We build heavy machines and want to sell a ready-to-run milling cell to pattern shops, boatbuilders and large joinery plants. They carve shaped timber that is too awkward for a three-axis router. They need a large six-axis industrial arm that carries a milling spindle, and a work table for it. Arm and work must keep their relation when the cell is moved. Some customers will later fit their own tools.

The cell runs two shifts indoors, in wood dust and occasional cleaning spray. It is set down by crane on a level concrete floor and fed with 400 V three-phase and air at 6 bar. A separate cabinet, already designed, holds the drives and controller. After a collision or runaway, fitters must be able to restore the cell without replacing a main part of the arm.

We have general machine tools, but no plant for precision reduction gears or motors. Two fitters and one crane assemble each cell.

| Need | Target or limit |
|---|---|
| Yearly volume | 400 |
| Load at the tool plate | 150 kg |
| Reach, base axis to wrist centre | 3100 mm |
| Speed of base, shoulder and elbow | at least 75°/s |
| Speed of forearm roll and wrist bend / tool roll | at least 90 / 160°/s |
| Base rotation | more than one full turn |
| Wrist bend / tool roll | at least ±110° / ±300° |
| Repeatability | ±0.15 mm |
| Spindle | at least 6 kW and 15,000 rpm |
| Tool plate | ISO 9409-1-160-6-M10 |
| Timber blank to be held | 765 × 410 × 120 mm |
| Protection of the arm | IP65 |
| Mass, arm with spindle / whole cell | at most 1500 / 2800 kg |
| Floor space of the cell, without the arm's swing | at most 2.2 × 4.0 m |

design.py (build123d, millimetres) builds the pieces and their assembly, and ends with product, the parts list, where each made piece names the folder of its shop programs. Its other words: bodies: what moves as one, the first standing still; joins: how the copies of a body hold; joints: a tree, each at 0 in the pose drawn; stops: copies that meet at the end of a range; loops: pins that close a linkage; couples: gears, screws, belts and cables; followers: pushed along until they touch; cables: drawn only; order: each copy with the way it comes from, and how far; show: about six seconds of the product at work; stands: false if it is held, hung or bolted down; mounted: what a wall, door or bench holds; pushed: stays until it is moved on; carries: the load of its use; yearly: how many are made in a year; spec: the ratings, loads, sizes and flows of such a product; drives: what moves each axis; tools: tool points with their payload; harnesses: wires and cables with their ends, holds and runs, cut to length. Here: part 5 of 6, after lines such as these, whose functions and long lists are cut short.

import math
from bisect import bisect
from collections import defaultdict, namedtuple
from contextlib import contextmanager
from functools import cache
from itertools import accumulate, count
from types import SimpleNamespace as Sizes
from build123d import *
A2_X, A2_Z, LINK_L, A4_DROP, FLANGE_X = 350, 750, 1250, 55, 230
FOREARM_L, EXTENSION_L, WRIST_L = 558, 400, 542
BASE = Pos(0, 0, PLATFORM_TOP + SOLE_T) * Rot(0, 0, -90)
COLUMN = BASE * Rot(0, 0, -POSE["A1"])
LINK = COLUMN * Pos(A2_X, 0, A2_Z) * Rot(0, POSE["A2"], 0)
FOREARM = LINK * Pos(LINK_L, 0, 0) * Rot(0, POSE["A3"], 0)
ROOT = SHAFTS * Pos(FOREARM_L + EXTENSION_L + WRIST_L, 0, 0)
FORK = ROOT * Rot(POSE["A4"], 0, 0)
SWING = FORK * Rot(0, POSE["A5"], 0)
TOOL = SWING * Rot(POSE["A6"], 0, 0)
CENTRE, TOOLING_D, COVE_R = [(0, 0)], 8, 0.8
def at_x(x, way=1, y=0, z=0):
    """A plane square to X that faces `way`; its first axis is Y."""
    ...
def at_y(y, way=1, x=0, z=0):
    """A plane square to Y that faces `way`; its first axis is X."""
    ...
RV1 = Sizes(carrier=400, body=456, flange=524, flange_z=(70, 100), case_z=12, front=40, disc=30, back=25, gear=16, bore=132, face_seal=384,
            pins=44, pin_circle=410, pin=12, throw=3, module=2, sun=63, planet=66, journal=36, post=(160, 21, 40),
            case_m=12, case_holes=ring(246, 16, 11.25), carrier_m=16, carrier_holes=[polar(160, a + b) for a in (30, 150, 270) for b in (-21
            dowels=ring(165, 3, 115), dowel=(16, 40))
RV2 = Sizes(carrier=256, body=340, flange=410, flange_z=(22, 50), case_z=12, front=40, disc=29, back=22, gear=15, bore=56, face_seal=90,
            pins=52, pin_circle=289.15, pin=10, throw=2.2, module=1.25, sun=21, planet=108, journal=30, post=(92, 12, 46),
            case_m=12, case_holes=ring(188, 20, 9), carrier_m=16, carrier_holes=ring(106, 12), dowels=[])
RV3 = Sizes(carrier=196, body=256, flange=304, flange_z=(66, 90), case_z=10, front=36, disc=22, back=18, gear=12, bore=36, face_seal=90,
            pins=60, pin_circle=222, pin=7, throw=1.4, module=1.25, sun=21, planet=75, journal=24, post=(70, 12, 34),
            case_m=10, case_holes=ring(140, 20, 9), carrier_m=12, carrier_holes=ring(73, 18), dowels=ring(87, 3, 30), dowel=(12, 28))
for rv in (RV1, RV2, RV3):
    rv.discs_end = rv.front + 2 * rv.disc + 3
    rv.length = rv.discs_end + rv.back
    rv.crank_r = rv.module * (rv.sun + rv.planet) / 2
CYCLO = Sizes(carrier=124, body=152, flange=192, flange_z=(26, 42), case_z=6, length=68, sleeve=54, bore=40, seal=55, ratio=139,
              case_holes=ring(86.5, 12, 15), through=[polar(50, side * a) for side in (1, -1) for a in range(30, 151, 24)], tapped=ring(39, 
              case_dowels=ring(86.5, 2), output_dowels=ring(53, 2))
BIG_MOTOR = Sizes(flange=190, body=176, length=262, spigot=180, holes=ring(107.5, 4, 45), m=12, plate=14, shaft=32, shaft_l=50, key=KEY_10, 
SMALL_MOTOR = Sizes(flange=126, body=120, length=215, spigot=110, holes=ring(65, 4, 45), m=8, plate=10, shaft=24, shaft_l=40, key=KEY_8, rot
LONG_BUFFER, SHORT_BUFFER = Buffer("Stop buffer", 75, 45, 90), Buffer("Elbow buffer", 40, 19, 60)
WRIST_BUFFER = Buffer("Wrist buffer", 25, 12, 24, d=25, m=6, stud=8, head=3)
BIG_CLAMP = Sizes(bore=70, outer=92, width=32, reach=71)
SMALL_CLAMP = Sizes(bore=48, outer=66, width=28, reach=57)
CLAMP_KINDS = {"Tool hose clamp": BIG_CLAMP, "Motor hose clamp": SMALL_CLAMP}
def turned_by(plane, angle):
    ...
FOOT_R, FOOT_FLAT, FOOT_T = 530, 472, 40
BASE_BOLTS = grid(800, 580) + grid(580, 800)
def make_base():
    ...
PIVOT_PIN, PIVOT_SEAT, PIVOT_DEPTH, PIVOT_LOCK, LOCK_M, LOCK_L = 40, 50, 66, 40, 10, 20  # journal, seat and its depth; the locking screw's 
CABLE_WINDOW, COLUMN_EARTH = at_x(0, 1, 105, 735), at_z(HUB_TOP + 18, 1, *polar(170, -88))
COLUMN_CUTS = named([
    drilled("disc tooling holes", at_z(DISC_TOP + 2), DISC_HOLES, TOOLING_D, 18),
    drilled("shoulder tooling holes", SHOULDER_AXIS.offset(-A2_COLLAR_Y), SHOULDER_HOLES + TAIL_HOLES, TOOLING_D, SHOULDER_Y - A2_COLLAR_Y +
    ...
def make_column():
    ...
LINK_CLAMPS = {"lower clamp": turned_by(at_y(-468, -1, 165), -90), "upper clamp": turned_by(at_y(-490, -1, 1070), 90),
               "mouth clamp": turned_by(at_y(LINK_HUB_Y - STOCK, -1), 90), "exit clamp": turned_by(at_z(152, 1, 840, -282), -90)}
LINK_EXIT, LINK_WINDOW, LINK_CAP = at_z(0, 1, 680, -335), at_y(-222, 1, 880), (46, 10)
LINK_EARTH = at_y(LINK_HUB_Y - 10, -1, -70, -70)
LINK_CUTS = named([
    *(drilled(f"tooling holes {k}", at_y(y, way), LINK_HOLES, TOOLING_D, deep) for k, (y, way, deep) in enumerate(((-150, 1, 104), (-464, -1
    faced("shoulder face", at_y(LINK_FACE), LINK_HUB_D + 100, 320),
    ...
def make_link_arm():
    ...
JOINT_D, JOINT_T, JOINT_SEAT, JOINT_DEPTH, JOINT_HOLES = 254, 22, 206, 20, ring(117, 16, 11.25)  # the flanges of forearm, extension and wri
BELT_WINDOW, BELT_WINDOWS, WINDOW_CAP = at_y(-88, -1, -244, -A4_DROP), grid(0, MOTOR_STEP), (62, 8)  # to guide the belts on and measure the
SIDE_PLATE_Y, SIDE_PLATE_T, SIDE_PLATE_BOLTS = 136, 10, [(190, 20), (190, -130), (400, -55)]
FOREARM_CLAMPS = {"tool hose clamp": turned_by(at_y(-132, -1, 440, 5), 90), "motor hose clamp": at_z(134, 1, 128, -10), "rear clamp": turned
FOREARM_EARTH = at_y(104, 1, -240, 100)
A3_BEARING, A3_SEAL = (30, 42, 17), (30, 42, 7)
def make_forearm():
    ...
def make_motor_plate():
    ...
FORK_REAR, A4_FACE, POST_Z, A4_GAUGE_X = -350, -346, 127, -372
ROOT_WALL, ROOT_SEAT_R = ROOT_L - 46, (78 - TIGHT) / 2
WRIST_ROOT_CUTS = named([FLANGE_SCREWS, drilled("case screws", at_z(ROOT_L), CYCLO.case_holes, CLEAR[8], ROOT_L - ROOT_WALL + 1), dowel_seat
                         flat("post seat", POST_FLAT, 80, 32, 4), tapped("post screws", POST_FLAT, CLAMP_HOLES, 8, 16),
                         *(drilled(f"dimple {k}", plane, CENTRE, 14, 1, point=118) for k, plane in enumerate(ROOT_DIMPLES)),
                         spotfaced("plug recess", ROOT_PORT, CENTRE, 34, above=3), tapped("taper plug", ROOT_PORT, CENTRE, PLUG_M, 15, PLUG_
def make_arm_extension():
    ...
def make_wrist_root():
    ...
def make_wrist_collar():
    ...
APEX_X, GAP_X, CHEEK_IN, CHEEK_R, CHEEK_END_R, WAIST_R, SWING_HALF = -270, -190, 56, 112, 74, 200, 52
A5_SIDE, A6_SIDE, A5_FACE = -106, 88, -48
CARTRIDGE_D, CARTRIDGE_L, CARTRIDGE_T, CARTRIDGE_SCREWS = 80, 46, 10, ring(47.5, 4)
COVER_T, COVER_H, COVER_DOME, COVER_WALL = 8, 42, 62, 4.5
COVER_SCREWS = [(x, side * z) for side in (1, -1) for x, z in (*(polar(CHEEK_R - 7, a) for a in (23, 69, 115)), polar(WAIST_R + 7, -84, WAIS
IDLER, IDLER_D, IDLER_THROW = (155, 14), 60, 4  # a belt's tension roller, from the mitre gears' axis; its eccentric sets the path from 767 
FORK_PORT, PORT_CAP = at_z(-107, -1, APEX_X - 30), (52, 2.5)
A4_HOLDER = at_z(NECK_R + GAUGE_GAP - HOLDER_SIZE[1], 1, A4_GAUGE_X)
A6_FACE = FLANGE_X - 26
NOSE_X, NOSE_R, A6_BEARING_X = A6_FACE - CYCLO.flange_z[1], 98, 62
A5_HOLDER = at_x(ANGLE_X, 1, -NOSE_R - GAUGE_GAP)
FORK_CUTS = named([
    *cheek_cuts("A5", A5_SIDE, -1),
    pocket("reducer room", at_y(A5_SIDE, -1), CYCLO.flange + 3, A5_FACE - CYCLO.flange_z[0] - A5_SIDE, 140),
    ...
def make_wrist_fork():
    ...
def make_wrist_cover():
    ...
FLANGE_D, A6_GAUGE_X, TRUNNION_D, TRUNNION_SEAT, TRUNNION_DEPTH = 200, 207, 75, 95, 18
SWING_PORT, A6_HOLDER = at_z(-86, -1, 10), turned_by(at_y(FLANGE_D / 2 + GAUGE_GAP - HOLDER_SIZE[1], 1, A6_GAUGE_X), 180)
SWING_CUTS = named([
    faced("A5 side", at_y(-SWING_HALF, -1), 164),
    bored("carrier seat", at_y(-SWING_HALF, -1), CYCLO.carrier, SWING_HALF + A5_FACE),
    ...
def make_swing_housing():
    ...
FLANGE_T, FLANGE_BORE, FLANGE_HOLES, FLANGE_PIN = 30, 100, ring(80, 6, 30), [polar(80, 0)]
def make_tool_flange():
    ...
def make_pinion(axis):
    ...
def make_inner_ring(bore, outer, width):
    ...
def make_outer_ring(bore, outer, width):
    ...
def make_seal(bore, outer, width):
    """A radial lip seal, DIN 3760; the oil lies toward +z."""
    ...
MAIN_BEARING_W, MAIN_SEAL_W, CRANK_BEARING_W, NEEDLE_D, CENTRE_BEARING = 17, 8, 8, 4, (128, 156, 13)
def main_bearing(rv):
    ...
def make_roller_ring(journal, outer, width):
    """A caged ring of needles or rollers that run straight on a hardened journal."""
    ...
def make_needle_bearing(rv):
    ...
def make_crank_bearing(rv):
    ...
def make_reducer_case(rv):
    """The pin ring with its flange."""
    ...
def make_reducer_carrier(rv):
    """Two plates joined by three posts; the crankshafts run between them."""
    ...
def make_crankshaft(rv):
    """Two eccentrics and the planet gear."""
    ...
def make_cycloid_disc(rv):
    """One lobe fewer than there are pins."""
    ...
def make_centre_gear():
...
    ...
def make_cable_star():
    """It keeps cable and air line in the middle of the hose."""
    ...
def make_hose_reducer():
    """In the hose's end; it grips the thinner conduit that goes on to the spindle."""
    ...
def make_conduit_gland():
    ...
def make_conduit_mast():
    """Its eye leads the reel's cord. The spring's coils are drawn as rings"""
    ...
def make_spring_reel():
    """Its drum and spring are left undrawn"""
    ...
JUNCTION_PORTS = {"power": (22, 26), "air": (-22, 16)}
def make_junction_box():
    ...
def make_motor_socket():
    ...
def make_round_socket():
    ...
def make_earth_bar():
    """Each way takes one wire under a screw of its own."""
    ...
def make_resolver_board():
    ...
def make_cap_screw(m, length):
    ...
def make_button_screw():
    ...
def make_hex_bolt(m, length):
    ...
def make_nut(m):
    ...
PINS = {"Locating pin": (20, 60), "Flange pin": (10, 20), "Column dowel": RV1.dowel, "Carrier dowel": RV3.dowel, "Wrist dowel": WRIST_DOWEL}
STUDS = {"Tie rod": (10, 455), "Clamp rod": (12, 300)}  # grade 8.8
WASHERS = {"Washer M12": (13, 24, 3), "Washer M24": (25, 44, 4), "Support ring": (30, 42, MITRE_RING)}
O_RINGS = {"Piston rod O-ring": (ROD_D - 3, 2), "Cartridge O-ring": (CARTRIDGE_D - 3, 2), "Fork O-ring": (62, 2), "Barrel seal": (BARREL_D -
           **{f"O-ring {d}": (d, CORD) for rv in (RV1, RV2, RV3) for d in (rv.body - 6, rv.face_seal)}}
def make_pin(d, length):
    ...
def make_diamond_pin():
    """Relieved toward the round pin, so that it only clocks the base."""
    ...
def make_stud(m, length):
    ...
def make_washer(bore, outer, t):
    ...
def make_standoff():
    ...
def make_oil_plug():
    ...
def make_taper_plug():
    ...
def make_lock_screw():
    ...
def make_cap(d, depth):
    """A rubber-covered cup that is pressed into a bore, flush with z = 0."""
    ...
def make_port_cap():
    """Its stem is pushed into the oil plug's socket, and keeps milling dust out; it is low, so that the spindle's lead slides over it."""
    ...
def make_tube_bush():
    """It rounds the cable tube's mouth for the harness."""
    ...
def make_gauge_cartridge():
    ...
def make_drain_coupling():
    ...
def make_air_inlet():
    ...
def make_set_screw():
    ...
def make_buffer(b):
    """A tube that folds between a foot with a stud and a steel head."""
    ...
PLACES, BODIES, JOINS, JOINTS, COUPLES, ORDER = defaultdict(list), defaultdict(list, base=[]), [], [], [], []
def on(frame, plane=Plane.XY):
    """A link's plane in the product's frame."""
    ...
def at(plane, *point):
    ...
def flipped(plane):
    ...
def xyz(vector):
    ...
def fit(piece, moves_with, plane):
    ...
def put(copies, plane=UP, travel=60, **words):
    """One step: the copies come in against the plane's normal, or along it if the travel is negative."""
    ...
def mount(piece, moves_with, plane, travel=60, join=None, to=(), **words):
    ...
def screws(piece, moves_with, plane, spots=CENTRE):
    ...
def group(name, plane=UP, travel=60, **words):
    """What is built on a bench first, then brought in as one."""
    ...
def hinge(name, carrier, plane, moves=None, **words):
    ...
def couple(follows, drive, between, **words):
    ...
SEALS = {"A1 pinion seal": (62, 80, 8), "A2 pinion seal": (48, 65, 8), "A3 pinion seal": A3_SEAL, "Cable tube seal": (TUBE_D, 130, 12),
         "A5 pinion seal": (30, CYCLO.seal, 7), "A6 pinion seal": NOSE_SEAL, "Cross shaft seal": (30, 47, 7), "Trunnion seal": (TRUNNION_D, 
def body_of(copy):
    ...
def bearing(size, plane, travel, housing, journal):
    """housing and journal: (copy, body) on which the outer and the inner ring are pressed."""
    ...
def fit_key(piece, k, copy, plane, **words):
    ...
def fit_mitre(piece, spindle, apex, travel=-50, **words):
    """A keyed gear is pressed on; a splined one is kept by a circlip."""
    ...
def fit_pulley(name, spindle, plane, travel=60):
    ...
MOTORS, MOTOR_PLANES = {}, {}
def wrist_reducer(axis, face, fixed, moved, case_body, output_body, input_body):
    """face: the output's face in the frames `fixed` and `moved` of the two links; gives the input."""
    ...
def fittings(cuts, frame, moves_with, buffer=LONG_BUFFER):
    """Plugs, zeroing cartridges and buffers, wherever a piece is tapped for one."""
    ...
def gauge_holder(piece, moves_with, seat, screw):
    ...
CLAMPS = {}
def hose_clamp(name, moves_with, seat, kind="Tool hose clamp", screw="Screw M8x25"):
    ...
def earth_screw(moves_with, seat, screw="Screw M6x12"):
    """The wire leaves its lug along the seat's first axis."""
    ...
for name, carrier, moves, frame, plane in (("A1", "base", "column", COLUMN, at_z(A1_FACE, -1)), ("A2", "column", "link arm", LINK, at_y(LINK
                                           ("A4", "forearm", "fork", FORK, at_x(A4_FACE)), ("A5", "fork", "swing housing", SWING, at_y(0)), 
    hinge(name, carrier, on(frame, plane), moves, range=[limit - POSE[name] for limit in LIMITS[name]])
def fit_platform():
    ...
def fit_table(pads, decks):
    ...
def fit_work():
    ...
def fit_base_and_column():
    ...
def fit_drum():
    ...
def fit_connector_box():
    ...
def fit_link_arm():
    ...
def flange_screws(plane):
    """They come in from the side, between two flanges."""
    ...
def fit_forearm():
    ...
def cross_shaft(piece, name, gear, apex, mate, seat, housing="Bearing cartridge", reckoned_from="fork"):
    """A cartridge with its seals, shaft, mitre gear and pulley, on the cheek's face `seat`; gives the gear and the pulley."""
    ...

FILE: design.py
def fit_swing_housing():
    nose = on(SWING, at_x(0))
    housing = mount("Swing housing", "swing housing", on(SWING))
    fittings(SWING_CUTS, SWING, "swing housing")
    with group("A6 input", nose, 200):
        spindle = mount("A6 input shaft", "A6 input", nose)
        wheel = fit_mitre("Small mitre gear", spindle, nose)
        bearing("6009", nose.offset(A6_BEARING_X), 150, (housing, "swing housing"), (spindle, "A6 input"))
        mount("A6 input seal", "swing housing", flipped(nose.offset(A6_BEARING_X + 25)), -150, "press", housing)
        mount("Circlip", "A6 input", nose.offset(A6_CLIP_Z - CLIP_W + 0.05), 70, "snap", spindle)
        fit_key("A6 input shaft", 0, spindle, nose)
    with group("A6 reducer", nose, 100):
        JOINS.append([wrist_reducer("A6", at_x(A6_FACE, -1), SWING, TOOL, "swing housing", "flange", "A6 input"), spindle, "press"])
    screws("Screw M8x35", "swing housing", nose.offset(A6_FACE - CYCLO.flange_z[0]), CYCLO.case_holes)
    flange = on(TOOL, at_x(FLANGE_X - FLANGE_T))
    mount("Tool flange", "flange", flange)
    screws("Screw M10x25", "flange", flange.offset(FLANGE_T - 18.5), CYCLO.tapped)
    bearing("6815", on(SWING, at_y(SWING_HALF - TRUNNION_DEPTH)), 40, (housing, "swing housing"), ("Trunnion-1", "fork"))
    mount("Trunnion seal", "swing housing", on(SWING, at_y(SWING_HALF - 0.8, -1)), -40, "press", housing)
    gauge_holder("Gauge holder", "swing housing", on(SWING, A6_HOLDER), "Screw M5x20")
    hinge("A6 input", "swing housing", nose.offset(A6_BEARING_X))
    return wheel


def fit_wrist():
    """The mitre gears' two rooms hold oil, shut in by lip seals and O-rings; the reducers come sealed, and the belts run dry."""
    axis, root = on(FORK, at_x(0)), on(ROOT, at_x(0))
    apex, a5 = on(ROOT, at_x(APEX_X, -1)), on(FORK, at_y(A5_FACE, -1))
    moves = lambda *steps: [xyz((FORK * Pos(*step)).position - FORK.position) for step in steps]
    fork = mount("Wrist fork", "fork", on(FORK))
    fittings(FORK_CUTS, FORK, "fork", WRIST_BUFFER)
    mount("Port cap", "fork", on(FORK, FORK_PORT), 20, "press", "Taper plug-1")
    bearing("6206", axis.offset(A4_FACE), -40, (fork, "fork"), ("A5 pinion shaft-1", "A5 shaft"))
    mount("Wrist collar", "forearm", root, -40)
    mount("Fork O-ring", "fork", axis.offset(A4_FACE + 0.8), -60)
    with group("A4 reducer", root, -80):
        eccentric = wrist_reducer("A4", at_x(A4_FACE, -1), ROOT, FORK, "forearm", "fork", "A4 shaft")
        mount("A5 pinion seal", "fork", axis.offset(A4_FACE - 7.5), 20, "press", "Wrist reducer output-1")
    screws("Screw M10x80", "fork", on(FORK, at_x(A4_FACE - CYCLO_HEADS, -1)), CYCLO.through)
    with group("A4 input", root, -100):
        outer = mount("A4 input shaft", "A4 shaft", root, join="press", to=eccentric)
        fit_key("A4 input shaft", 0, outer, root)
        bearing("6812", root.offset(-428), -60, ("Wrist root-1", "forearm"), (outer, "A4 shaft"))
    pinions = {}
    for name, gear, ahead, size, around in (("A5", "Large mitre gear", 36, "6807", "A4"), ("A6", "Inner mitre gear", 22, "6803", "A5")):
        piece = name + " pinion shaft"
        with group(piece, root, -300):
            spindle = mount(piece, name + " shaft", root)
            bearing(size, root.offset(TUBES[around].front - TUBES[around].stub), 250, (outer, around + " shaft"), (spindle, name + " shaft"))
            if name == "A5":
                for part, z in (("A6 pinion seal", -NOSE_DEPTH), ("A6 needle bearing", NOSE_SEAL[2] + 0.5 - NOSE_DEPTH)):
                    mount(part, "A5 shaft", root.offset(PINION_END + z), 40, "press", spindle)
        if name == "A5":
            mount("Support ring", "A5 shaft", apex.offset(LARGE_MITRE.back), path=moves((LARGE_MITRE.back, 0, 0), (0, -150, 0)))
            fit_key(piece, 0, spindle, root, path=[xyz(root.x_dir * 4), *moves((APEX_X - SHAFT_PIECES[piece].keys[0].z, 0, 0), (0, -150, 0))])
        pinions[name], outer = fit_mitre(gear, spindle, apex, path=moves((ahead, 0, 0), (0, -150, 0))), spindle
        if name == "A5":
            mount("Thrust bearing", "A5 shaft", root.offset(PINION_END), join="press", to=spindle, path=moves((APEX_X - PINION_END, 0, 0), (0, -150, 0)))
        hinge(name + " shaft", "fork", root.offset(A4_FACE))
    mount("Wrist root", "forearm", root.offset(-WRIST_L), -200)
    fittings(WRIST_ROOT_CUTS, root.offset(-WRIST_L).location, "forearm")
    wall = flipped(root.offset(ROOT_WALL - WRIST_L))
    mount("Pressure ring", "forearm", wall, 150)
    screws("Screw M8x90", "forearm", wall.offset(PLATES["Pressure ring"].t), CYCLO.case_holes)
    with group("swing housing", axis, 250):
        a6_wheel = fit_swing_housing()
    plane = on(FORK, at_y(A5_SIDE + CARTRIDGE_L, -1))
    with group("A5 reducer", plane, 100):
        eccentric = wrist_reducer("A5", at_y(A5_FACE, -1), FORK, SWING, "fork", "swing housing", "A5 input")
        with group("A5 input", plane, 100):
            spindle = mount("A5 input shaft", "A5 input", plane, join="press", to=eccentric)
            for k in (0, 1):
                fit_key("A5 input shaft", k, spindle, plane)
        mount("Circlip", "A5 input", plane.offset(A5_CLIP_Z - CLIP_W + 0.05), -20, "snap", spindle)
    screws("Screw M8x35", "fork", a5.offset(CYCLO.flange_z[1]), CYCLO.case_holes)
    screws("Screw M10x80", "swing housing", on(SWING, at_y(A5_FACE - CYCLO_HEADS, -1)), CYCLO.through)
    a5_pulley = fit_pulley("Wrist pulley", spindle, plane.offset(PULLEY_Z))
    hinge("A5 input", "fork", flipped(plane))
    sides = {"A5": on(FORK, at_y(A5_SIDE, -1, APEX_X)), "A6": on(FORK, at_y(A6_SIDE, 1, APEX_X))}
    cross = {name: cross_shaft(name + " cross shaft", name + " cross shaft", gear, on(FORK, at_y(0, way, APEX_X)), apex, sides[name]) for name, gear, way in (("A5", "Large mitre gear", -1), ("A6", "Small mitre gear", 1))}
    pitch_wheel, a6_pulley = cross_shaft("A6 cross shaft", "A6 pitch shaft", "Small mitre gear", on(SWING, at_y(0)), on(SWING, at_x(0)), on(FORK, at_y(A6_SIDE)), "Trunnion", "swing housing")
    couple("A6 pitch shaft", "A6 input", [pitch_wheel, a6_wheel], ratio=-1)
    for name, driven, pulley in (("A5", "A5 input", a5_pulley), ("A6", "A6 pitch shaft", a6_pulley)):
        belt = mount("Wrist belt", "fork", sides[name].offset(CARTRIDGE_T), in_place="wound")  # endless; before the roller is in, it passes over a flange with 4 mm to spare
        idler = at(sides[name], *IDLER)
        put([fit("Tensioner eccentric", "fork", idler), fit("Tensioner roller", name + " tensioner", idler)], idler)
        screws("Screw M8x40", "fork", at(idler, -IDLER_THROW, 0, IDLER_SEAT))
        hinge(name + " tensioner", "fork", idler.offset(IDLER_SEAT))  # the belt's back turns it
        couple(name + " cross shaft", driven, [cross[name][1], pulley], belt=belt)
        couple(name + " shaft", name + " cross shaft", [pinions[name], cross[name][0]], ratio=1)
        face = at(sides[name], -APEX_X, 0)
        put(fit("Wrist cover", "fork", on(face.location * at_y(0).location.inverse())), face)  # on a bead of flange sealant
        screws("Screw M5x16", "fork", face.offset(COVER_T), COVER_SCREWS)
    gauge_holder("Gauge holder", "fork", on(FORK, A4_HOLDER), "Screw M5x20")
    gauge_holder("Gauge angle", "fork", on(FORK, A5_HOLDER), "Screw M5x16")


def fit_counterbalance():
    axis, rod_axis = on(CYLINDER, at_x(0)), on(PISTON_ROD, at_x(-ROD_EYE_L - ROD_L))
    seats = [on(COLUMN, COLUMN_CUTS["pin seat"].plane), on(LINK, LINK_CUTS["pin seat"].plane)]
    pins = [mount("Balancer pin", body_of(casting), seat, 80, "press", casting) for seat, casting in zip(seats, ("Column-1", "Link arm-1"))]
    for pin, frame, cuts in zip(pins, (COLUMN, LINK), (COLUMN_CUTS, LINK_CUTS)):
        lock = cuts["pin lock"]
        mount("Lock screw", body_of(pin), on(frame, lock.plane.offset(21 - lock.depth)), 30)
    with group("counterbalance", seats[0], 400):
        head = mount("Cylinder head", "balancer", on(CYLINDER))
        mount("Rod seal", "balancer", flipped(axis.offset(ROD_SEAL_X)), in_place="opened")  # folded to a kidney, it opens in its groove
        guide = mount("Rod guide", "balancer", axis.offset(HEAD_X[1] - GUIDE_SUNK), 60, "press", head)
        with group("piston", axis, -450):
            piston_rod = mount("Piston rod", "balancer rod", rod_axis)
            mount("Piston rod O-ring", "balancer rod", rod_axis.offset(ROD_RING_Z), -30)
            mount("Balancer piston", "balancer rod", rod_axis.offset(-PISTON_L), -30)
            screws("Screw M16x40", "balancer rod", flipped(rod_axis.offset(17 - PISTON_L)))
            mount("Piston seal", "balancer rod", rod_axis.offset(PISTON_SEAL_Z - PISTON_L), in_place="opened")  # stretched over a fitting cone
            mount("Guide band", "balancer rod", rod_axis.offset(-PISTON_L), in_place="wound")
        with group("barrel", axis, -300):
            mount("Balancer barrel", "balancer", axis)
            mount("Barrel seal", "balancer", axis.offset(BARREL_X[1] - 5), 20)
        cylinder_eye = put(fit("Cylinder eye", "balancer", on(CYLINDER)), axis, -30)
        put([fit("Tie rod", "balancer", at(axis, *spot, HEAD_X[1] + 14)) for spot in TIE_RODS], axis, 450)
        put([fit("Nut M10", "balancer", at(axis, *spot, HEAD_X[1])) for spot in TIE_RODS], axis, 30)
        mount("Rod boot", "balancer", axis.offset(HEAD_X[1]), 200, "press", guide)
        rod_eye = put(fit("Rod eye", "balancer rod", eye_at := on(PISTON_ROD * Rot(0, 180, 0))), axis)
        mount("Lock screw", "balancer rod", on(eye_at.location, ROD_EYE_CUTS["lock"].plane.offset(LOCK_L - (ROD_EYE_W - ROD_M) / 2)), 30)
        for frame, copy, pin in zip((CYLINDER, PISTON_ROD), (cylinder_eye, rod_eye), pins):
            centre = on(frame, at_y(0, -1))
            rings = put([fit("Eye bearing outer ring", body_of(copy), centre), fit("Eye bearing inner ring", body_of(pin), centre)], centre, 80)
            JOINS.append([rings[0], copy, "press"])
        for fitting, (m, _, _, face, spots) in PORTS.items():
            port = on(CYLINDER, face.offset(-PORT_SUNK))
            for piece, z in ((f"Bonded seal M{m}", 0), (fitting, PORT_SEAL_T)):
                put([fit(piece, "balancer", at(port, *spot, z)) for spot in spots], port, 30)
    for seat, pin in zip(seats, pins):
        mount("Circlip", body_of(pin), seat.offset(PIN_GROOVE + 0.05), 20, "snap", pin)
    hinge("balancer", "column", on(CYLINDER, at_y(0)))
    JOINTS.append({"name": "balancer rod", "type": "slide", "on": "balancer", "moves": "balancer rod", "at": xyz(axis.offset(HEAD_X[0]).origin), "axis": xyz(axis.z_dir)})


def fit_spindle():
    face, axis = on(TOOL, ADAPTER_FACE), on(TOOL, SPINDLE_AXIS)
    mount("Flange pin", "flange", at(face, *FLANGE_PIN[0], -ADAPTER_T - 10), 30, "press", "Tool flange-1")
    put(fit("Spindle adapter", "flange", on(TOOL)), face)
    screws("Screw M10x40", "flange", face.offset(-20), FLANGE_HOLES)
    with group("spindle", face):
        put([fit("Spindle body", "flange", axis), fit("Spindle shaft", "spindle", axis)])
        put(fit("Spindle plate", "flange", on(TOOL)), face, -40)
        screws("Screw M10x25", "flange", flipped(face).offset(-11), SPINDLE_SCREWS)
    screws("Screw M10x40", "flange", on(TOOL, SPINDLE_FACE), SPINDLE_PLATE_SCREWS)
    mount("Conduit gland", "flange", on(axis.location, GLAND_SEAT))
    foot = on(axis.location, MAST_FOOT)
    put(fit("Mast foot", "flange", foot), face)
    screws("Screw M8x55", "flange", on(foot.location, MAST_FOOT_CUTS[0].plane), MAST_FOOT_SCREWS)
    for piece, seat in (("Conduit mast", MAST_SEAT), ("Spring reel", REEL_SEAT)):
        mount(piece, "flange", on(axis.location, seat), 30)
    collet = mount("Collet", "spindle", axis.offset(COLLET_Z), -50)
    mount("Collet nut", "spindle", axis.offset(COLLET_Z), -50)
    mount("Cutter", "spindle", axis, -50, "clamp", collet)
    hinge("spindle", "flange", axis)


def fit_dress_pack():
    for name, plane in LINK_CLAMPS.items():
        hose_clamp("link " + name, "link arm", on(LINK, plane), "Motor hose clamp" if name in ("mouth clamp", "exit clamp") else "Tool hose clamp")
    for name, plane in FOREARM_CLAMPS.items():
        hose_clamp("forearm " + name, "forearm", on(FOREARM, plane), "Motor hose clamp")
    for piece, name in CLAMP_INSERTS.items():
        clamp, centre = CLAMPS[name]
        CLAMPS[name] = mount(piece, body_of(clamp), centre, 45, "clamp", clamp), centre
    for link, frame, seat, way in (("column", COLUMN, COLUMN_EARTH, 100), ("link arm", LINK, LINK_EARTH, 90), ("forearm", FOREARM, FOREARM_EARTH, -90)):
        earth_screw(link, on(frame, turned_by(seat, way)))
    side, junction, path = on(FOREARM, SIDE_FACE), on(FOREARM, JUNCTION), hose_path()
    put(fit("Side plate", "forearm", on(FOREARM)), side, 300)
    screws("Screw M12x30", "forearm", side, [(x, -z) for x, z in SIDE_PLATE_BOLTS])
    mount("Junction box", "forearm", junction)
    screws("Screw M6x12", "forearm", junction.offset(5), JUNCTION_SCREWS)
    for name, plane in PLATE_CLAMPS.items():
        hose_clamp(name, "forearm", on(FOREARM, plane), screw="Screw M8x20")
    mount("Hose post", "forearm", on(FOREARM, POST_SEAT))
    hose_clamp("wrist", "forearm", on(FOREARM, WRIST_CLAMP), screw="Screw M8x90")
    # The hose is laid into the opened clamps, and its ribs are left off
    hose = mount("Tool hose", "forearm", on(FOREARM), join="clamp", to=[CLAMPS[name][0] for name in (*PLATE_CLAMPS, "wrist")], in_place="threaded")
    for k, share in CABLE_STARS:
        mount("Cable star", "forearm", on(FOREARM, across(path[k], share)), join="press", to=hose, in_place="threaded")
    mount("Hose reducer", "forearm", on(FOREARM, across(path[-1], 1)), 30, "press", hose)
    for k, share in WEAR_RINGS:
        mount("Wear ring", "forearm", on(FOREARM, across(path[k], share)), join="clamp", to=hose, in_place="opened")
    for k, share, angle in PROTECTORS:
        halves = [turned_by(on(FOREARM, across(path[k], share)), turn) for turn in (angle, angle + 180)]
        JOINS.extend([put(fit("Protector half", "forearm", half), on(half.location, at_y(0)), 36), hose, "clamp"] for half in halves)
        for half in halves:
            screws("Screw M5x16", "forearm", on(half.location, PROTECTOR_SCREW))


fit_table(*fit_platform())
with group("robot", travel=150):  # built and wired on a stand, where the base is open from below
    fit_base_and_column()
    fit_connector_box()
    fit_link_arm()
    fit_forearm()
    with group("wrist", on(ROOT, at_x(0)), 200):
        fit_wrist()
    flange_screws(on(ROOT, at_x(JOINT_T - WRIST_L)))
    fit_counterbalance()
    fit_spindle()
    fit_dress_pack()
    fit_drum()
    put(fit("Box lid", "base", on(BASE)), on(BASE, LID_FACE), 200)
    screws("Screw M4x10", "base", on(BASE, LID_FACE), LID_SCREWS)
for spot in BASE_BOLTS:
    for part, z in (("Washer M24", FOOT_T), ("Bolt M24x70", FOOT_T + 4)):
        mount(part, "base", at(on(BASE), *spot, z), path=[[0, 0, 75], xyz(at(on(BASE), *spot).origin - BASE.position)])
fit_work()


def copies(piece, shape):
    return [place * shape for place in PLACES[piece]]


if __name__ == "__main__":
    assembly = Compound(children=[
        *copies("Cross rail", make_sawn("Cross rail")),  # Cross rail
        *copies("Long rail", make_sawn("Long rail")),  # Long rail
        *copies("Floor bracket", make_folded("Floor bracket")),  # Floor bracket
        *copies("Bracket pad", make_plate("Bracket pad")),  # Bracket pad
        *copies("Rail foot", make_sawn("Rail foot")),  # Rail foot
        *copies("Outrigger", make_sawn("Outrigger")),  # Outrigger
        *copies("Outrigger pad", make_plate("Outrigger pad")),  # Outrigger pad
        *copies("Deck plate", make_plate("Deck plate")),  # Deck plate
        *copies("Lifting lug", make_plate("Lifting lug")),  # Lifting lug
        *copies("Sole plate", make_plate("Sole plate")),  # Sole plate
        *copies("Locating pin", make_pin(*PINS["Locating pin"])),  # Locating pin
        *copies("Diamond pin", make_diamond_pin()),  # Diamond pin
        *copies("Stand foot", make_plate("Stand foot")),  # Stand foot
        *copies("Stand leg", make_sawn("Stand leg")),  # Stand leg
        *copies("Stand rail", make_sawn("Stand rail")),  # Stand rail
        *copies("Stand gusset", make_plate("Stand gusset")),  # Stand gusset
        *copies("Stand top", make_plate("Stand top")),  # Stand top
        *copies("Table post", make_sawn("Table post")),  # Table post
        *copies("Table top", make_plate("Table top")),  # Table top
        *copies("Column", make_column()),  # Column
        *copies("Stop ring", make_stop_ring()),  # Stop ring
        *copies("Cable tube seal", make_seal(*SEALS["Cable tube seal"])),  # Cable tube seal
        *copies("A1 reducer case", make_reducer_case(RV1)),  # A1 reducer case
        *copies("A1 reducer carrier", make_reducer_carrier(RV1)),  # A1 reducer carrier
        *copies("A1 reducer seal", make_seal(*main_bearing(RV1)[:2], MAIN_SEAL_W)),  # A1 reducer seal
        *copies("A1 reducer bearing outer ring", make_outer_ring(*main_bearing(RV1))),  # A1 reducer bearing outer ring
        *copies("A1 reducer bearing inner ring", make_inner_ring(*main_bearing(RV1))),  # A1 reducer bearing inner ring
        *copies("A1 reducer crankshaft", make_crankshaft(RV1)),  # A1 reducer crankshaft
        *copies("A1 reducer crank bearing", make_crank_bearing(RV1)),  # A1 reducer crank bearing
        *copies("A1 reducer needle bearing", make_needle_bearing(RV1)),  # A1 reducer needle bearing
        *copies("A1 reducer cycloid disc", make_cycloid_disc(RV1)),  # A1 reducer cycloid disc
        *copies("A1 reducer centre bearing", make_roller_ring(*CENTRE_BEARING)),  # A1 reducer centre bearing
        *copies("A1 reducer centre gear", make_centre_gear()),  # A1 reducer centre gear
        *copies("O-ring 450", make_o_ring(*O_RINGS["O-ring 450"])),  # O-ring 450
        *copies("O-ring 384", make_o_ring(*O_RINGS["O-ring 384"])),  # O-ring 384
        *copies("Screw M16x150", make_cap_screw(16, 150)),  # Screw M16x150
        *copies("Base", make_base()),  # Base
        *copies("Drain coupling", make_drain_coupling()),  # Drain coupling
        *copies("Left drum half", make_cone("Left drum half")),  # Left drum half
        *copies("Right drum half", make_cone("Right drum half")),  # Right drum half
        *copies("Drum strap", make_cone("Drum strap")),  # Drum strap
        *copies("Button screw M6x10", make_button_screw()),  # Button screw M6x10
        *copies("Screw M12x70", make_cap_screw(12, 70)),  # Screw M12x70
        *copies("Cable tube", make_shaft("Cable tube")),  # Cable tube
        *copies("Tube bush", make_tube_bush()),  # Tube bush
        *copies("Cable tube O-ring", make_o_ring(*O_RINGS["Cable tube O-ring"])),  # Cable tube O-ring
        *copies("Screw M6x16", make_cap_screw(6, 16)),  # Screw M6x16
        *copies("Washer M24", make_washer(*WASHERS["Washer M24"])),  # Washer M24
        *copies("Bolt M24x70", make_hex_bolt(24, 70)),  # Bolt M24x70
        *copies("Oil plug", make_oil_plug()),  # Oil plug
        *copies("Zeroing cartridge", make_gauge_cartridge()),  # Zeroing cartridge
        *copies("A1 pinion seal", make_seal(*SEALS["A1 pinion seal"])),  # A1 pinion seal
        *copies("Main motor case", make_motor_case(BIG_MOTOR)),  # Main motor case
        *copies("Main motor rotor", make_motor_rotor(BIG_MOTOR)),  # Main motor rotor
        *copies("Main motor stator", make_motor_ring(BIG_MOTOR, "stator")),  # Main motor stator
        *copies("Main motor brake", make_motor_ring(BIG_MOTOR, "brake")),  # Main motor brake
        *copies("Main motor resolver", make_motor_ring(BIG_MOTOR, "resolver")),  # Main motor resolver
        *copies("A1 pinion", make_pinion("A1")),  # A1 pinion
        *copies("Set screw", make_set_screw()),  # Set screw
        *copies("Screw M12x35", make_cap_screw(12, 35)),  # Screw M12x35
        *copies("Tool hose clamp", make_hose_clamp(CLAMP_KINDS["Tool hose clamp"])),  # Tool hose clamp
        *copies("Screw M8x25", make_cap_screw(8, 25)),  # Screw M8x25
        *copies("Motor hose clamp", make_hose_clamp(CLAMP_KINDS["Motor hose clamp"])),  # Motor hose clamp
        *copies("Bolt M20x40", make_hex_bolt(20, 40)),  # Bolt M20x40
        *copies("Connector box", make_folded("Connector box")),  # Connector box
        *copies("Screw M8x16", make_cap_screw(8, 16)),  # Screw M8x16
        *copies("Box gasket", make_box_gasket()),  # Box gasket
        *copies("Cable entry", make_cable_entry()),  # Cable entry
        *copies("Standoff", make_standoff()),  # Standoff
        *copies("Resolver board", make_resolver_board()),  # Resolver board
        *copies("Screw M4x10", make_cap_screw(4, 10)),  # Screw M4x10
        *copies("Motor socket", make_motor_socket()),  # Motor socket
        *copies("Earth bar", make_earth_bar()),  # Earth bar
        *copies("Screw M4x20", make_cap_screw(4, 20)),  # Screw M4x20
        *copies("Round socket", make_round_socket()),  # Round socket
        *copies("Air inlet", make_air_inlet()),  # Air inlet
        *copies("A2 pinion seal", make_seal(*SEALS["A2 pinion seal"])),  # A2 pinion seal
        *copies("Stop buffer", make_buffer(LONG_BUFFER)),  # Stop buffer
        *copies("Elbow buffer", make_buffer(SHORT_BUFFER)),  # Elbow buffer
        *copies("Screw M12x50", make_cap_screw(12, 50)),  # Screw M12x50
        *copies("Link arm", make_link_arm()),  # Link arm
        *copies("A2 reducer case", make_reducer_case(RV2)),  # A2 reducer case
        *copies("A2 reducer carrier", make_reducer_carrier(RV2)),  # A2 reducer carrier
        *copies("A2 reducer seal", make_seal(*main_bearing(RV2)[:2], MAIN_SEAL_W)),  # A2 reducer seal
        *copies("A2 reducer bearing outer ring", make_outer_ring(*main_bearing(RV2))),  # A2 reducer bearing outer ring
        *copies("A2 reducer bearing inner ring", make_inner_ring(*main_bearing(RV2))),  # A2 reducer bearing inner ring
        *copies("A2 reducer crankshaft", make_crankshaft(RV2)),  # A2 reducer crankshaft
        *copies("A2 reducer crank bearing", make_crank_bearing(RV2)),  # A2 reducer crank bearing
        *copies("A2 reducer needle bearing", make_needle_bearing(RV2)),  # A2 reducer needle bearing
        *copies("A2 reducer cycloid disc", make_cycloid_disc(RV2)),  # A2 reducer cycloid disc
        *copies("O-ring 334", make_o_ring(*O_RINGS["O-ring 334"])),  # O-ring 334
        *copies("O-ring 90", make_o_ring(*O_RINGS["O-ring 90"])),  # O-ring 90
        *copies("A3 reducer case", make_reducer_case(RV3)),  # A3 reducer case
        *copies("A3 reducer carrier", make_reducer_carrier(RV3)),  # A3 reducer carrier

        *copies("A3 reducer seal", make_seal(*main_bearing(RV3)[:2], MAIN_SEAL_W)),  # A3 reducer seal
        *copies("A3 reducer bearing outer ring", make_outer_ring(*main_bearing(RV3))),  # A3 reducer bearing outer ring
        *copies("A3 reducer bearing inner ring", make_inner_ring(*main_bearing(RV3))),  # A3 reducer bearing inner ring
        *copies("A3 reducer crankshaft", make_crankshaft(RV3)),  # A3 reducer crankshaft
        *copies("A3 reducer crank bearing", make_crank_bearing(RV3)),  # A3 reducer crank bearing
        *copies("A3 reducer needle bearing", make_needle_bearing(RV3)),  # A3 reducer needle bearing
        *copies("A3 reducer cycloid disc", make_cycloid_disc(RV3)),  # A3 reducer cycloid disc
        *copies("O-ring 250", make_o_ring(*O_RINGS["O-ring 250"])),  # O-ring 250
        *copies("Screw M10x45", make_cap_screw(10, 45)),  # Screw M10x45
        *copies("Screw M16x40", make_cap_screw(16, 40)),  # Screw M16x40
        *copies("A2 pinion", make_pinion("A2")),  # A2 pinion
        *copies("Shoulder guard", make_shoulder_guard()),  # Shoulder guard
        *copies("Forearm", make_forearm()),  # Forearm
        *copies("Carrier dowel", make_pin(*PINS["Carrier dowel"])),  # Carrier dowel
        *copies("Column dowel", make_pin(*PINS["Column dowel"])),  # Column dowel
        *copies("A3 pinion seal", make_seal(*SEALS["A3 pinion seal"])),  # A3 pinion seal
        *copies("A3 needle bearing", make_roller_ring(*A3_BEARING)),  # A3 needle bearing
        *copies("Bearing 6206 outer ring", make_outer_ring(*BEARINGS["6206"])),  # Bearing 6206 outer ring
        *copies("Bearing 6206 inner ring", make_inner_ring(*BEARINGS["6206"])),  # Bearing 6206 inner ring
        *copies("Washer M12", make_washer(*WASHERS["Washer M12"])),  # Washer M12
        *copies("A3 pinion", make_pinion("A3")),  # A3 pinion
        *copies("Shaft bearing plate", make_shaft("Shaft bearing plate")),  # Shaft bearing plate
        *copies("Bearing 6812 outer ring", make_outer_ring(*BEARINGS["6812"])),  # Bearing 6812 outer ring
        *copies("Bearing 6812 inner ring", make_inner_ring(*BEARINGS["6812"])),  # Bearing 6812 inner ring
        *copies("A4 rear hub", make_shaft("A4 rear hub")),  # A4 rear hub
        *copies("Key 6x18", make_key(*KEYS["Key 6x18"])),  # Key 6x18
        *copies("Key 6x20", make_key(*KEYS["Key 6x20"])),  # Key 6x20
        *copies("A4 shaft pulley", make_pulley("A4 shaft pulley")),  # A4 shaft pulley
        *copies("Bearing 6907 outer ring", make_outer_ring(*BEARINGS["6907"])),  # Bearing 6907 outer ring
        *copies("Bearing 6907 inner ring", make_inner_ring(*BEARINGS["6907"])),  # Bearing 6907 inner ring
        *copies("A5 rear hub", make_shaft("A5 rear hub")),  # A5 rear hub
        *copies("A5 shaft pulley", make_pulley("A5 shaft pulley")),  # A5 shaft pulley
        *copies("Motor plate", make_motor_plate()),  # Motor plate
        *copies("Motor slide", make_plate("Motor slide")),  # Motor slide
        *copies("Screw M8x35", make_cap_screw(8, 35)),  # Screw M8x35
        *copies("Screw M8x18", make_cap_screw(8, 18)),  # Screw M8x18
        *copies("Wrist motor case", make_motor_case(SMALL_MOTOR)),  # Wrist motor case
        *copies("Wrist motor rotor", make_motor_rotor(SMALL_MOTOR)),  # Wrist motor rotor
        *copies("Wrist motor stator", make_motor_ring(SMALL_MOTOR, "stator")),  # Wrist motor stator
        *copies("Wrist motor brake", make_motor_ring(SMALL_MOTOR, "brake")),  # Wrist motor brake
        *copies("Wrist motor resolver", make_motor_ring(SMALL_MOTOR, "resolver")),  # Wrist motor resolver
        *copies("A4 motor pulley", make_pulley("A4 motor pulley")),  # A4 motor pulley
        *copies("Motor belt", make_motor_belt()),  # Motor belt
        *copies("Window cap", make_cap(*WINDOW_CAP)),  # Window cap
        *copies("Link cap", make_cap(*LINK_CAP)),  # Link cap
        *copies("Hole plug", make_cap(TOOLING_D, 8)),  # Hole plug
        *copies("Screw M8x20", make_cap_screw(8, 20)),  # Screw M8x20
        *copies("A5 motor pulley", make_pulley("A5 motor pulley")),  # A5 motor pulley
        *copies("A6 coupling", make_shaft("A6 coupling")),  # A6 coupling
        *copies("A6 drive shaft", make_drive_tube("A6")),  # A6 drive shaft
        *copies("A6 steady ring", make_steady_ring("A6", "A5")),  # A6 steady ring
        *copies("Bearing 6704 outer ring", make_outer_ring(*BEARINGS["6704"])),  # Bearing 6704 outer ring
        *copies("Bearing 6704 inner ring", make_inner_ring(*BEARINGS["6704"])),  # Bearing 6704 inner ring
        *copies("A5 drive shaft", make_drive_tube("A5")),  # A5 drive shaft
        *copies("A5 steady ring", make_steady_ring("A5", "A4")),  # A5 steady ring
        *copies("A4 drive shaft", make_drive_tube("A4")),  # A4 drive shaft
        *copies("Steady plate", make_shaft("Steady plate")),  # Steady plate
        *copies("Arm extension", make_arm_extension()),  # Arm extension
        *copies("Screw M10x40", make_cap_screw(10, 40)),  # Screw M10x40
        *copies("Wrist fork", make_wrist_fork()),  # Wrist fork
        *copies("Taper plug", make_taper_plug()),  # Taper plug
        *copies("Port cap", make_port_cap()),  # Port cap
        *copies("Fork O-ring", make_o_ring(*O_RINGS["Fork O-ring"])),  # Fork O-ring
        *copies("Wrist buffer", make_buffer(WRIST_BUFFER)),  # Wrist buffer
        *copies("Wrist collar", make_wrist_collar()),  # Wrist collar
        *copies("Wrist reducer case", make_wrist_reducer_case()),  # Wrist reducer case
        *copies("Wrist reducer output", make_wrist_reducer_output()),  # Wrist reducer output
        *copies("Wrist reducer input", make_wrist_reducer_input()),  # Wrist reducer input
        *copies("Screw M10x80", make_cap_screw(10, 80)),  # Screw M10x80
        *copies("A4 input shaft", make_shaft("A4 input shaft")),  # A4 input shaft
        *copies("Key 6x32", make_key(*KEYS["Key 6x32"])),  # Key 6x32
        *copies("Bearing 6815 outer ring", make_outer_ring(*BEARINGS["6815"])),  # Bearing 6815 outer ring
        *copies("Bearing 6815 inner ring", make_inner_ring(*BEARINGS["6815"])),  # Bearing 6815 inner ring
        *copies("Bearing 6009 outer ring", make_outer_ring(*BEARINGS["6009"])),  # Bearing 6009 outer ring
        *copies("Bearing 6009 inner ring", make_inner_ring(*BEARINGS["6009"])),  # Bearing 6009 inner ring
        *copies("Bearing 6708 outer ring", make_outer_ring(*BEARINGS["6708"])),  # Bearing 6708 outer ring
        *copies("Bearing 6708 inner ring", make_inner_ring(*BEARINGS["6708"])),  # Bearing 6708 inner ring
        *copies("Bearing 6807 outer ring", make_outer_ring(*BEARINGS["6807"])),  # Bearing 6807 outer ring
        *copies("Bearing 6807 inner ring", make_inner_ring(*BEARINGS["6807"])),  # Bearing 6807 inner ring
        *copies("Bearing 6005 outer ring", make_outer_ring(*BEARINGS["6005"])),  # Bearing 6005 outer ring
        *copies("Bearing 6005 inner ring", make_inner_ring(*BEARINGS["6005"])),  # Bearing 6005 inner ring
        *copies("Bearing 6803 outer ring", make_outer_ring(*BEARINGS["6803"])),  # Bearing 6803 outer ring
        *copies("Bearing 6803 inner ring", make_inner_ring(*BEARINGS["6803"])),  # Bearing 6803 inner ring
        *copies("A5 pinion shaft", make_shaft("A5 pinion shaft")),  # A5 pinion shaft
        *copies("Thrust bearing", make_thrust_bearing()),  # Thrust bearing
        *copies("A6 needle bearing", make_roller_ring(*NOSE_BEARING)),  # A6 needle bearing
        *copies("Support ring", make_washer(*WASHERS["Support ring"])),  # Support ring
        *copies("Large mitre gear", make_mitre_gear(LARGE_MITRE)),  # Large mitre gear
        *copies("A6 pinion shaft", make_shaft("A6 pinion shaft")),  # A6 pinion shaft
        *copies("Inner mitre gear", make_mitre_gear(INNER_MITRE)),  # Inner mitre gear
        *copies("Small mitre gear", make_mitre_gear(SMALL_MITRE)),  # Small mitre gear
        *copies("Small circlip", make_circlip(INNER_MITRE.clip.groove, 17.5, 1)),  # Small circlip
        *copies("Mitre circlip", make_circlip(SMALL_MITRE.clip.groove, 23.2, 1.2)),  # Mitre circlip
        *copies("Wrist root", make_wrist_root()),  # Wrist root
        *copies("Pressure ring", make_plate("Pressure ring")),  # Pressure ring
        *copies("Swing housing", make_swing_housing()),  # Swing housing
        *copies("A6 input shaft", make_shaft("A6 input shaft")),  # A6 input shaft
        *copies("Circlip", make_circlip(CLIP_D, 46, 1.75)),  # Circlip
        *copies("Wrist dowel", make_pin(*PINS["Wrist dowel"])),  # Wrist dowel
        *copies("Tool flange", make_tool_flange()),  # Tool flange
        *copies("Screw M10x25", make_cap_screw(10, 25)),  # Screw M10x25
        *copies("A5 input shaft", make_shaft("A5 input shaft")),  # A5 input shaft
        *copies("Wrist pulley", make_pulley("Wrist pulley")),  # Wrist pulley
        *copies("Bearing cartridge", make_shaft("Bearing cartridge")),  # Bearing cartridge
        *copies("Trunnion", make_shaft("Trunnion")),  # Trunnion
        *copies("Cartridge O-ring", make_o_ring(*O_RINGS["Cartridge O-ring"])),  # Cartridge O-ring
        *copies("A6 input seal", make_seal(*SEALS["A6 input seal"])),  # A6 input seal
        *copies("Trunnion seal", make_seal(*SEALS["Trunnion seal"])),  # Trunnion seal
        *copies("Cross shaft seal", make_seal(*SEALS["Cross shaft seal"])),  # Cross shaft seal
        *copies("A6 pinion seal", make_seal(*SEALS["A6 pinion seal"])),  # A6 pinion seal
        *copies("A5 pinion seal", make_seal(*SEALS["A5 pinion seal"])),  # A5 pinion seal
        *copies("A5 cross shaft", make_shaft("A5 cross shaft")),  # A5 cross shaft
        *copies("Bearing 6004 outer ring", make_outer_ring(*BEARINGS["6004"])),  # Bearing 6004 outer ring
        *copies("Bearing 6004 inner ring", make_inner_ring(*BEARINGS["6004"])),  # Bearing 6004 inner ring
        *copies("A6 cross shaft", make_shaft("A6 cross shaft")),  # A6 cross shaft
        *copies("Wrist belt", make_wrist_belt()),  # Wrist belt
        *copies("Tensioner eccentric", make_tensioner_eccentric()),  # Tensioner eccentric
        *copies("Tensioner roller", make_tensioner_roller()),  # Tensioner roller
        *copies("Screw M8x40", make_cap_screw(8, 40)),  # Screw M8x40
        *copies("Wrist cover", make_wrist_cover()),  # Wrist cover
        *copies("Screw M5x16", make_cap_screw(5, 16)),  # Screw M5x16
        *copies("Gauge holder", make_sawn("Gauge holder")),  # Gauge holder
        *copies("Screw M5x20", make_cap_screw(5, 20)),  # Screw M5x20
        *copies("Gauge angle", make_sawn("Gauge angle")),  # Gauge angle
        *copies("Balancer pin", make_shaft("Balancer pin")),  # Balancer pin
        *copies("Lock screw", make_lock_screw()),  # Lock screw
        *copies("Cylinder head", make_cylinder_head()),  # Cylinder head
        *copies("Rod seal", make_u_cup(ROD_D)),  # Rod seal
        *copies("Rod guide", make_rod_guide()),  # Rod guide
        *copies("Piston rod", make_piston_rod()),  # Piston rod
        *copies("Piston rod O-ring", make_o_ring(*O_RINGS["Piston rod O-ring"])),  # Piston rod O-ring
        *copies("Balancer piston", make_shaft("Balancer piston")),  # Balancer piston
        *copies("Piston seal", make_u_cup(BARREL_BORE - 2 * CUP_WALL)),  # Piston seal
        *copies("Guide band", make_guide_band()),  # Guide band
        *copies("Balancer barrel", make_shaft("Balancer barrel")),  # Balancer barrel
        *copies("Barrel seal", make_o_ring(*O_RINGS["Barrel seal"])),  # Barrel seal
        *copies("Cylinder eye", make_cylinder_eye()),  # Cylinder eye
        *copies("Tie rod", make_stud(*STUDS["Tie rod"])),  # Tie rod
        *copies("Nut M10", make_nut(10)),  # Nut M10
        *copies("Rod boot", make_rod_boot()),  # Rod boot
        *copies("Rod eye", make_rod_eye()),  # Rod eye
        *copies("Eye bearing outer ring", make_eye_bearing(True)),  # Eye bearing outer ring
        *copies("Eye bearing inner ring", make_eye_bearing(False)),  # Eye bearing inner ring
        *copies("Accumulator", make_accumulator()),  # Accumulator
        *copies("Pressure gauge", make_pressure_gauge()),  # Pressure gauge
        *copies("Charging coupling", make_charging_coupling()),  # Charging coupling
        *copies("Gallery plug", make_gallery_plug()),  # Gallery plug
        *copies("Bonded seal M12", make_bonded_seal(12)),  # Bonded seal M12
        *copies("Bonded seal M16", make_bonded_seal(16)),  # Bonded seal M16
        *copies("Bonded seal M20", make_bonded_seal(20)),  # Bonded seal M20
        *copies("Flange pin", make_pin(*PINS["Flange pin"])),  # Flange pin
        *copies("Spindle adapter", make_spindle_adapter()),  # Spindle adapter
        *copies("Spindle body", make_spindle_body()),  # Spindle body
        *copies("Spindle shaft", make_spindle_shaft()),  # Spindle shaft
        *copies("Spindle plate", make_spindle_plate()),  # Spindle plate
        *copies("Conduit gland", make_conduit_gland()),  # Conduit gland
        *copies("Conduit mast", make_conduit_mast()),  # Conduit mast
        *copies("Mast foot", make_sawn("Mast foot")),  # Mast foot
        *copies("Screw M8x55", make_cap_screw(8, 55)),  # Screw M8x55
        *copies("Spring reel", make_spring_reel()),  # Spring reel
        *copies("Collet", make_collet()),  # Collet
        *copies("Collet nut", make_collet_nut()),  # Collet nut
        *copies("Cutter", make_cutter()),  # Cutter
        *copies("Side plate", make_plate("Side plate")),  # Side plate
        *copies("Screw M12x30", make_cap_screw(12, 30)),  # Screw M12x30
        *copies("Junction box", make_junction_box()),  # Junction box
        *copies("Screw M6x12", make_cap_screw(6, 12)),  # Screw M6x12
        *copies("Hose post", make_sawn("Hose post")),  # Hose post
        *copies("Screw M8x90", make_cap_screw(8, 90)),  # Screw M8x90
        *copies("Tool hose", make_tool_hose()),  # Tool hose
        *copies("Cable star", make_cable_star()),  # Cable star
        *copies("Hose reducer", make_hose_reducer()),  # Hose reducer
        *copies("Large clamp insert", make_clamp_insert(BIG_CLAMP)),  # Large clamp insert
        *copies("Small clamp insert", make_clamp_insert(SMALL_CLAMP)),  # Small clamp insert
        *copies("Wear ring", make_hose_ring(92, 26)),  # Wear ring
        *copies("Protector half", make_protector_half()),  # Protector half
        *copies("Box lid", make_folded("Box lid")),  # Box lid
        *copies("Wooden blank", make_blank()),  # Wooden blank
        *copies("Clamp bar", make_sawn("Clamp bar")),  # Clamp bar
        *copies("Clamp rod", make_stud(*STUDS["Clamp rod"])),  # Clamp rod
        *copies("Nut M12", make_nut(12)),  # Nut M12
    ])


# ---------------------------------------------------------------- wiring
# Supply rails, all from the control cabinet, which is left out:
#   400 V three-phase from six servo drives (12 A for A1 to A3, 6 A for A4 to A6, 2.3 times as much for seconds), on the motor socket
#   24 V DC, 6 A, from the drives' brake outputs, on the motor socket; the brakes close without it
#   24 V DC, 0.3 A, and RS-485 on the upper round socket, to J1 of the resolver board, which makes 9 V and 3.3 V
#   400 V, 14 A, from the spindle's inverter on the lower round socket; air at 6 bar on the inlet beside it
# Each motor and its brake hang on one screened power cable from the motor socket; each resolver and winding sensor on one screened
# cable from J2 to J7 of the board. The stop buttons are on the cabinet and its pendant: they cut the drives, the inverter and the brakes' 24 V.
# Protective earth comes in on the motor socket's frame and goes to the earth bar, and from there to base, column, link arm, forearm, each motor and the spindle.
# Cores, with their colours and their places in the M23 power insert 5+PE: the third is the leading earth contact, which is bonded to the shell.
POWER_CORES = {"U": ("brown", 1), "V": ("black", 2), "W": ("grey", 6), "PE": ("green-yellow", 3), "BRAKE+": ("red", 4), "BRAKE-": ("blue", 5)}
EARTH_WIRE, EARTHED_LINKS = "6 mm2 green-yellow flex", ("column", "link arm", "forearm")
SIGNAL_COLOURS = ["white", "brown", "green", "yellow", "grey", "pink", "blue", "red", "black"]  # the last is the screen's sleeved drain wire


def end(copy, by, plane, **words):
    return {"on": copy, "by": by, "at": xyz(plane.origin), "out": xyz(plane.z_dir), "row": xyz(plane.x_dir), **words}


def hold(copy, plane):
    return {"by": copy, "at": xyz(plane.origin), "along": xyz(plane.z_dir)}


def breakout(frame, point, way):
    return {"at": led(frame, point)[0], "along": xyz(on(frame, Plane(point, z_dir=way)).z_dir)}


def led(frame, *points):
    return [xyz((frame * Pos(*point)).position) for point in points]


def motor_plug(axis, k):
    m = SMALL_MOTOR if axis in TUBES else BIG_MOTOR
    socket = on(MOTOR_PLANES[axis].location, at_y(m.body / 2 + SOCKET_H, 1, z=motor_layout(m).sockets[k]))
    return end(MOTORS[axis][0], ("M23 6", "M23 12")[k], socket, keyed="by insert, label and length", **({"exit": [0.8 * (k - 1), 0.17 * (k - 1), 1]} if axis == "A1" else {}))


def junction_plugs(way, **words):
    ports = [on(FOREARM * JUNCTION.location, at_y(way * (JUNCTION_SIZE[1] / 2 + 16), way, x, JUNCTION_SIZE[2] / 2)) for x, _ in JUNCTION_PORTS.values()]
    return {"junction": end("Junction box-1", "M23 6", ports[0], **words), "junction air": end("Junction box-1", "fitting", ports[1])}


def power_cores(load, amps, brake=True):
    """Net, pin, colour and current of each core."""
    return [(f"{load} {net}", pin, colour, current) for (net, (colour, pin)), current in zip(POWER_CORES.items(), (amps, amps, amps, 0) + (1, 1) * brake)]


def tool_lines(start, stop, air_start):
    return [{"kind": "4x4 screened robot cable, torsion-rated", "d": 12, "from": start, "to": stop,
             "cores": [[net, *(str(pin if name == "junction" else k) for name in (start, stop)), colour, amps] for k, (net, pin, colour, amps) in enumerate(power_cores("spindle", 14, False), 1)]},
            {"kind": "PU hose 8x6 blue", "d": 8, "from": air_start, "to": stop + " air"}]


def earth_ways(first, ways=1):
    """So many ways of the earth bar, side by side."""
    mouths = [at(on(BASE, EARTH_BAR), *spot, EARTH_BAR_SIZE[2]) for spot in EARTH_WAYS[first:first + ways]]
    return end("Earth bar-1", "screw", mouths[ways // 2], pins={str(k): xyz(mouth.origin) for k, mouth in enumerate(mouths, 1)})
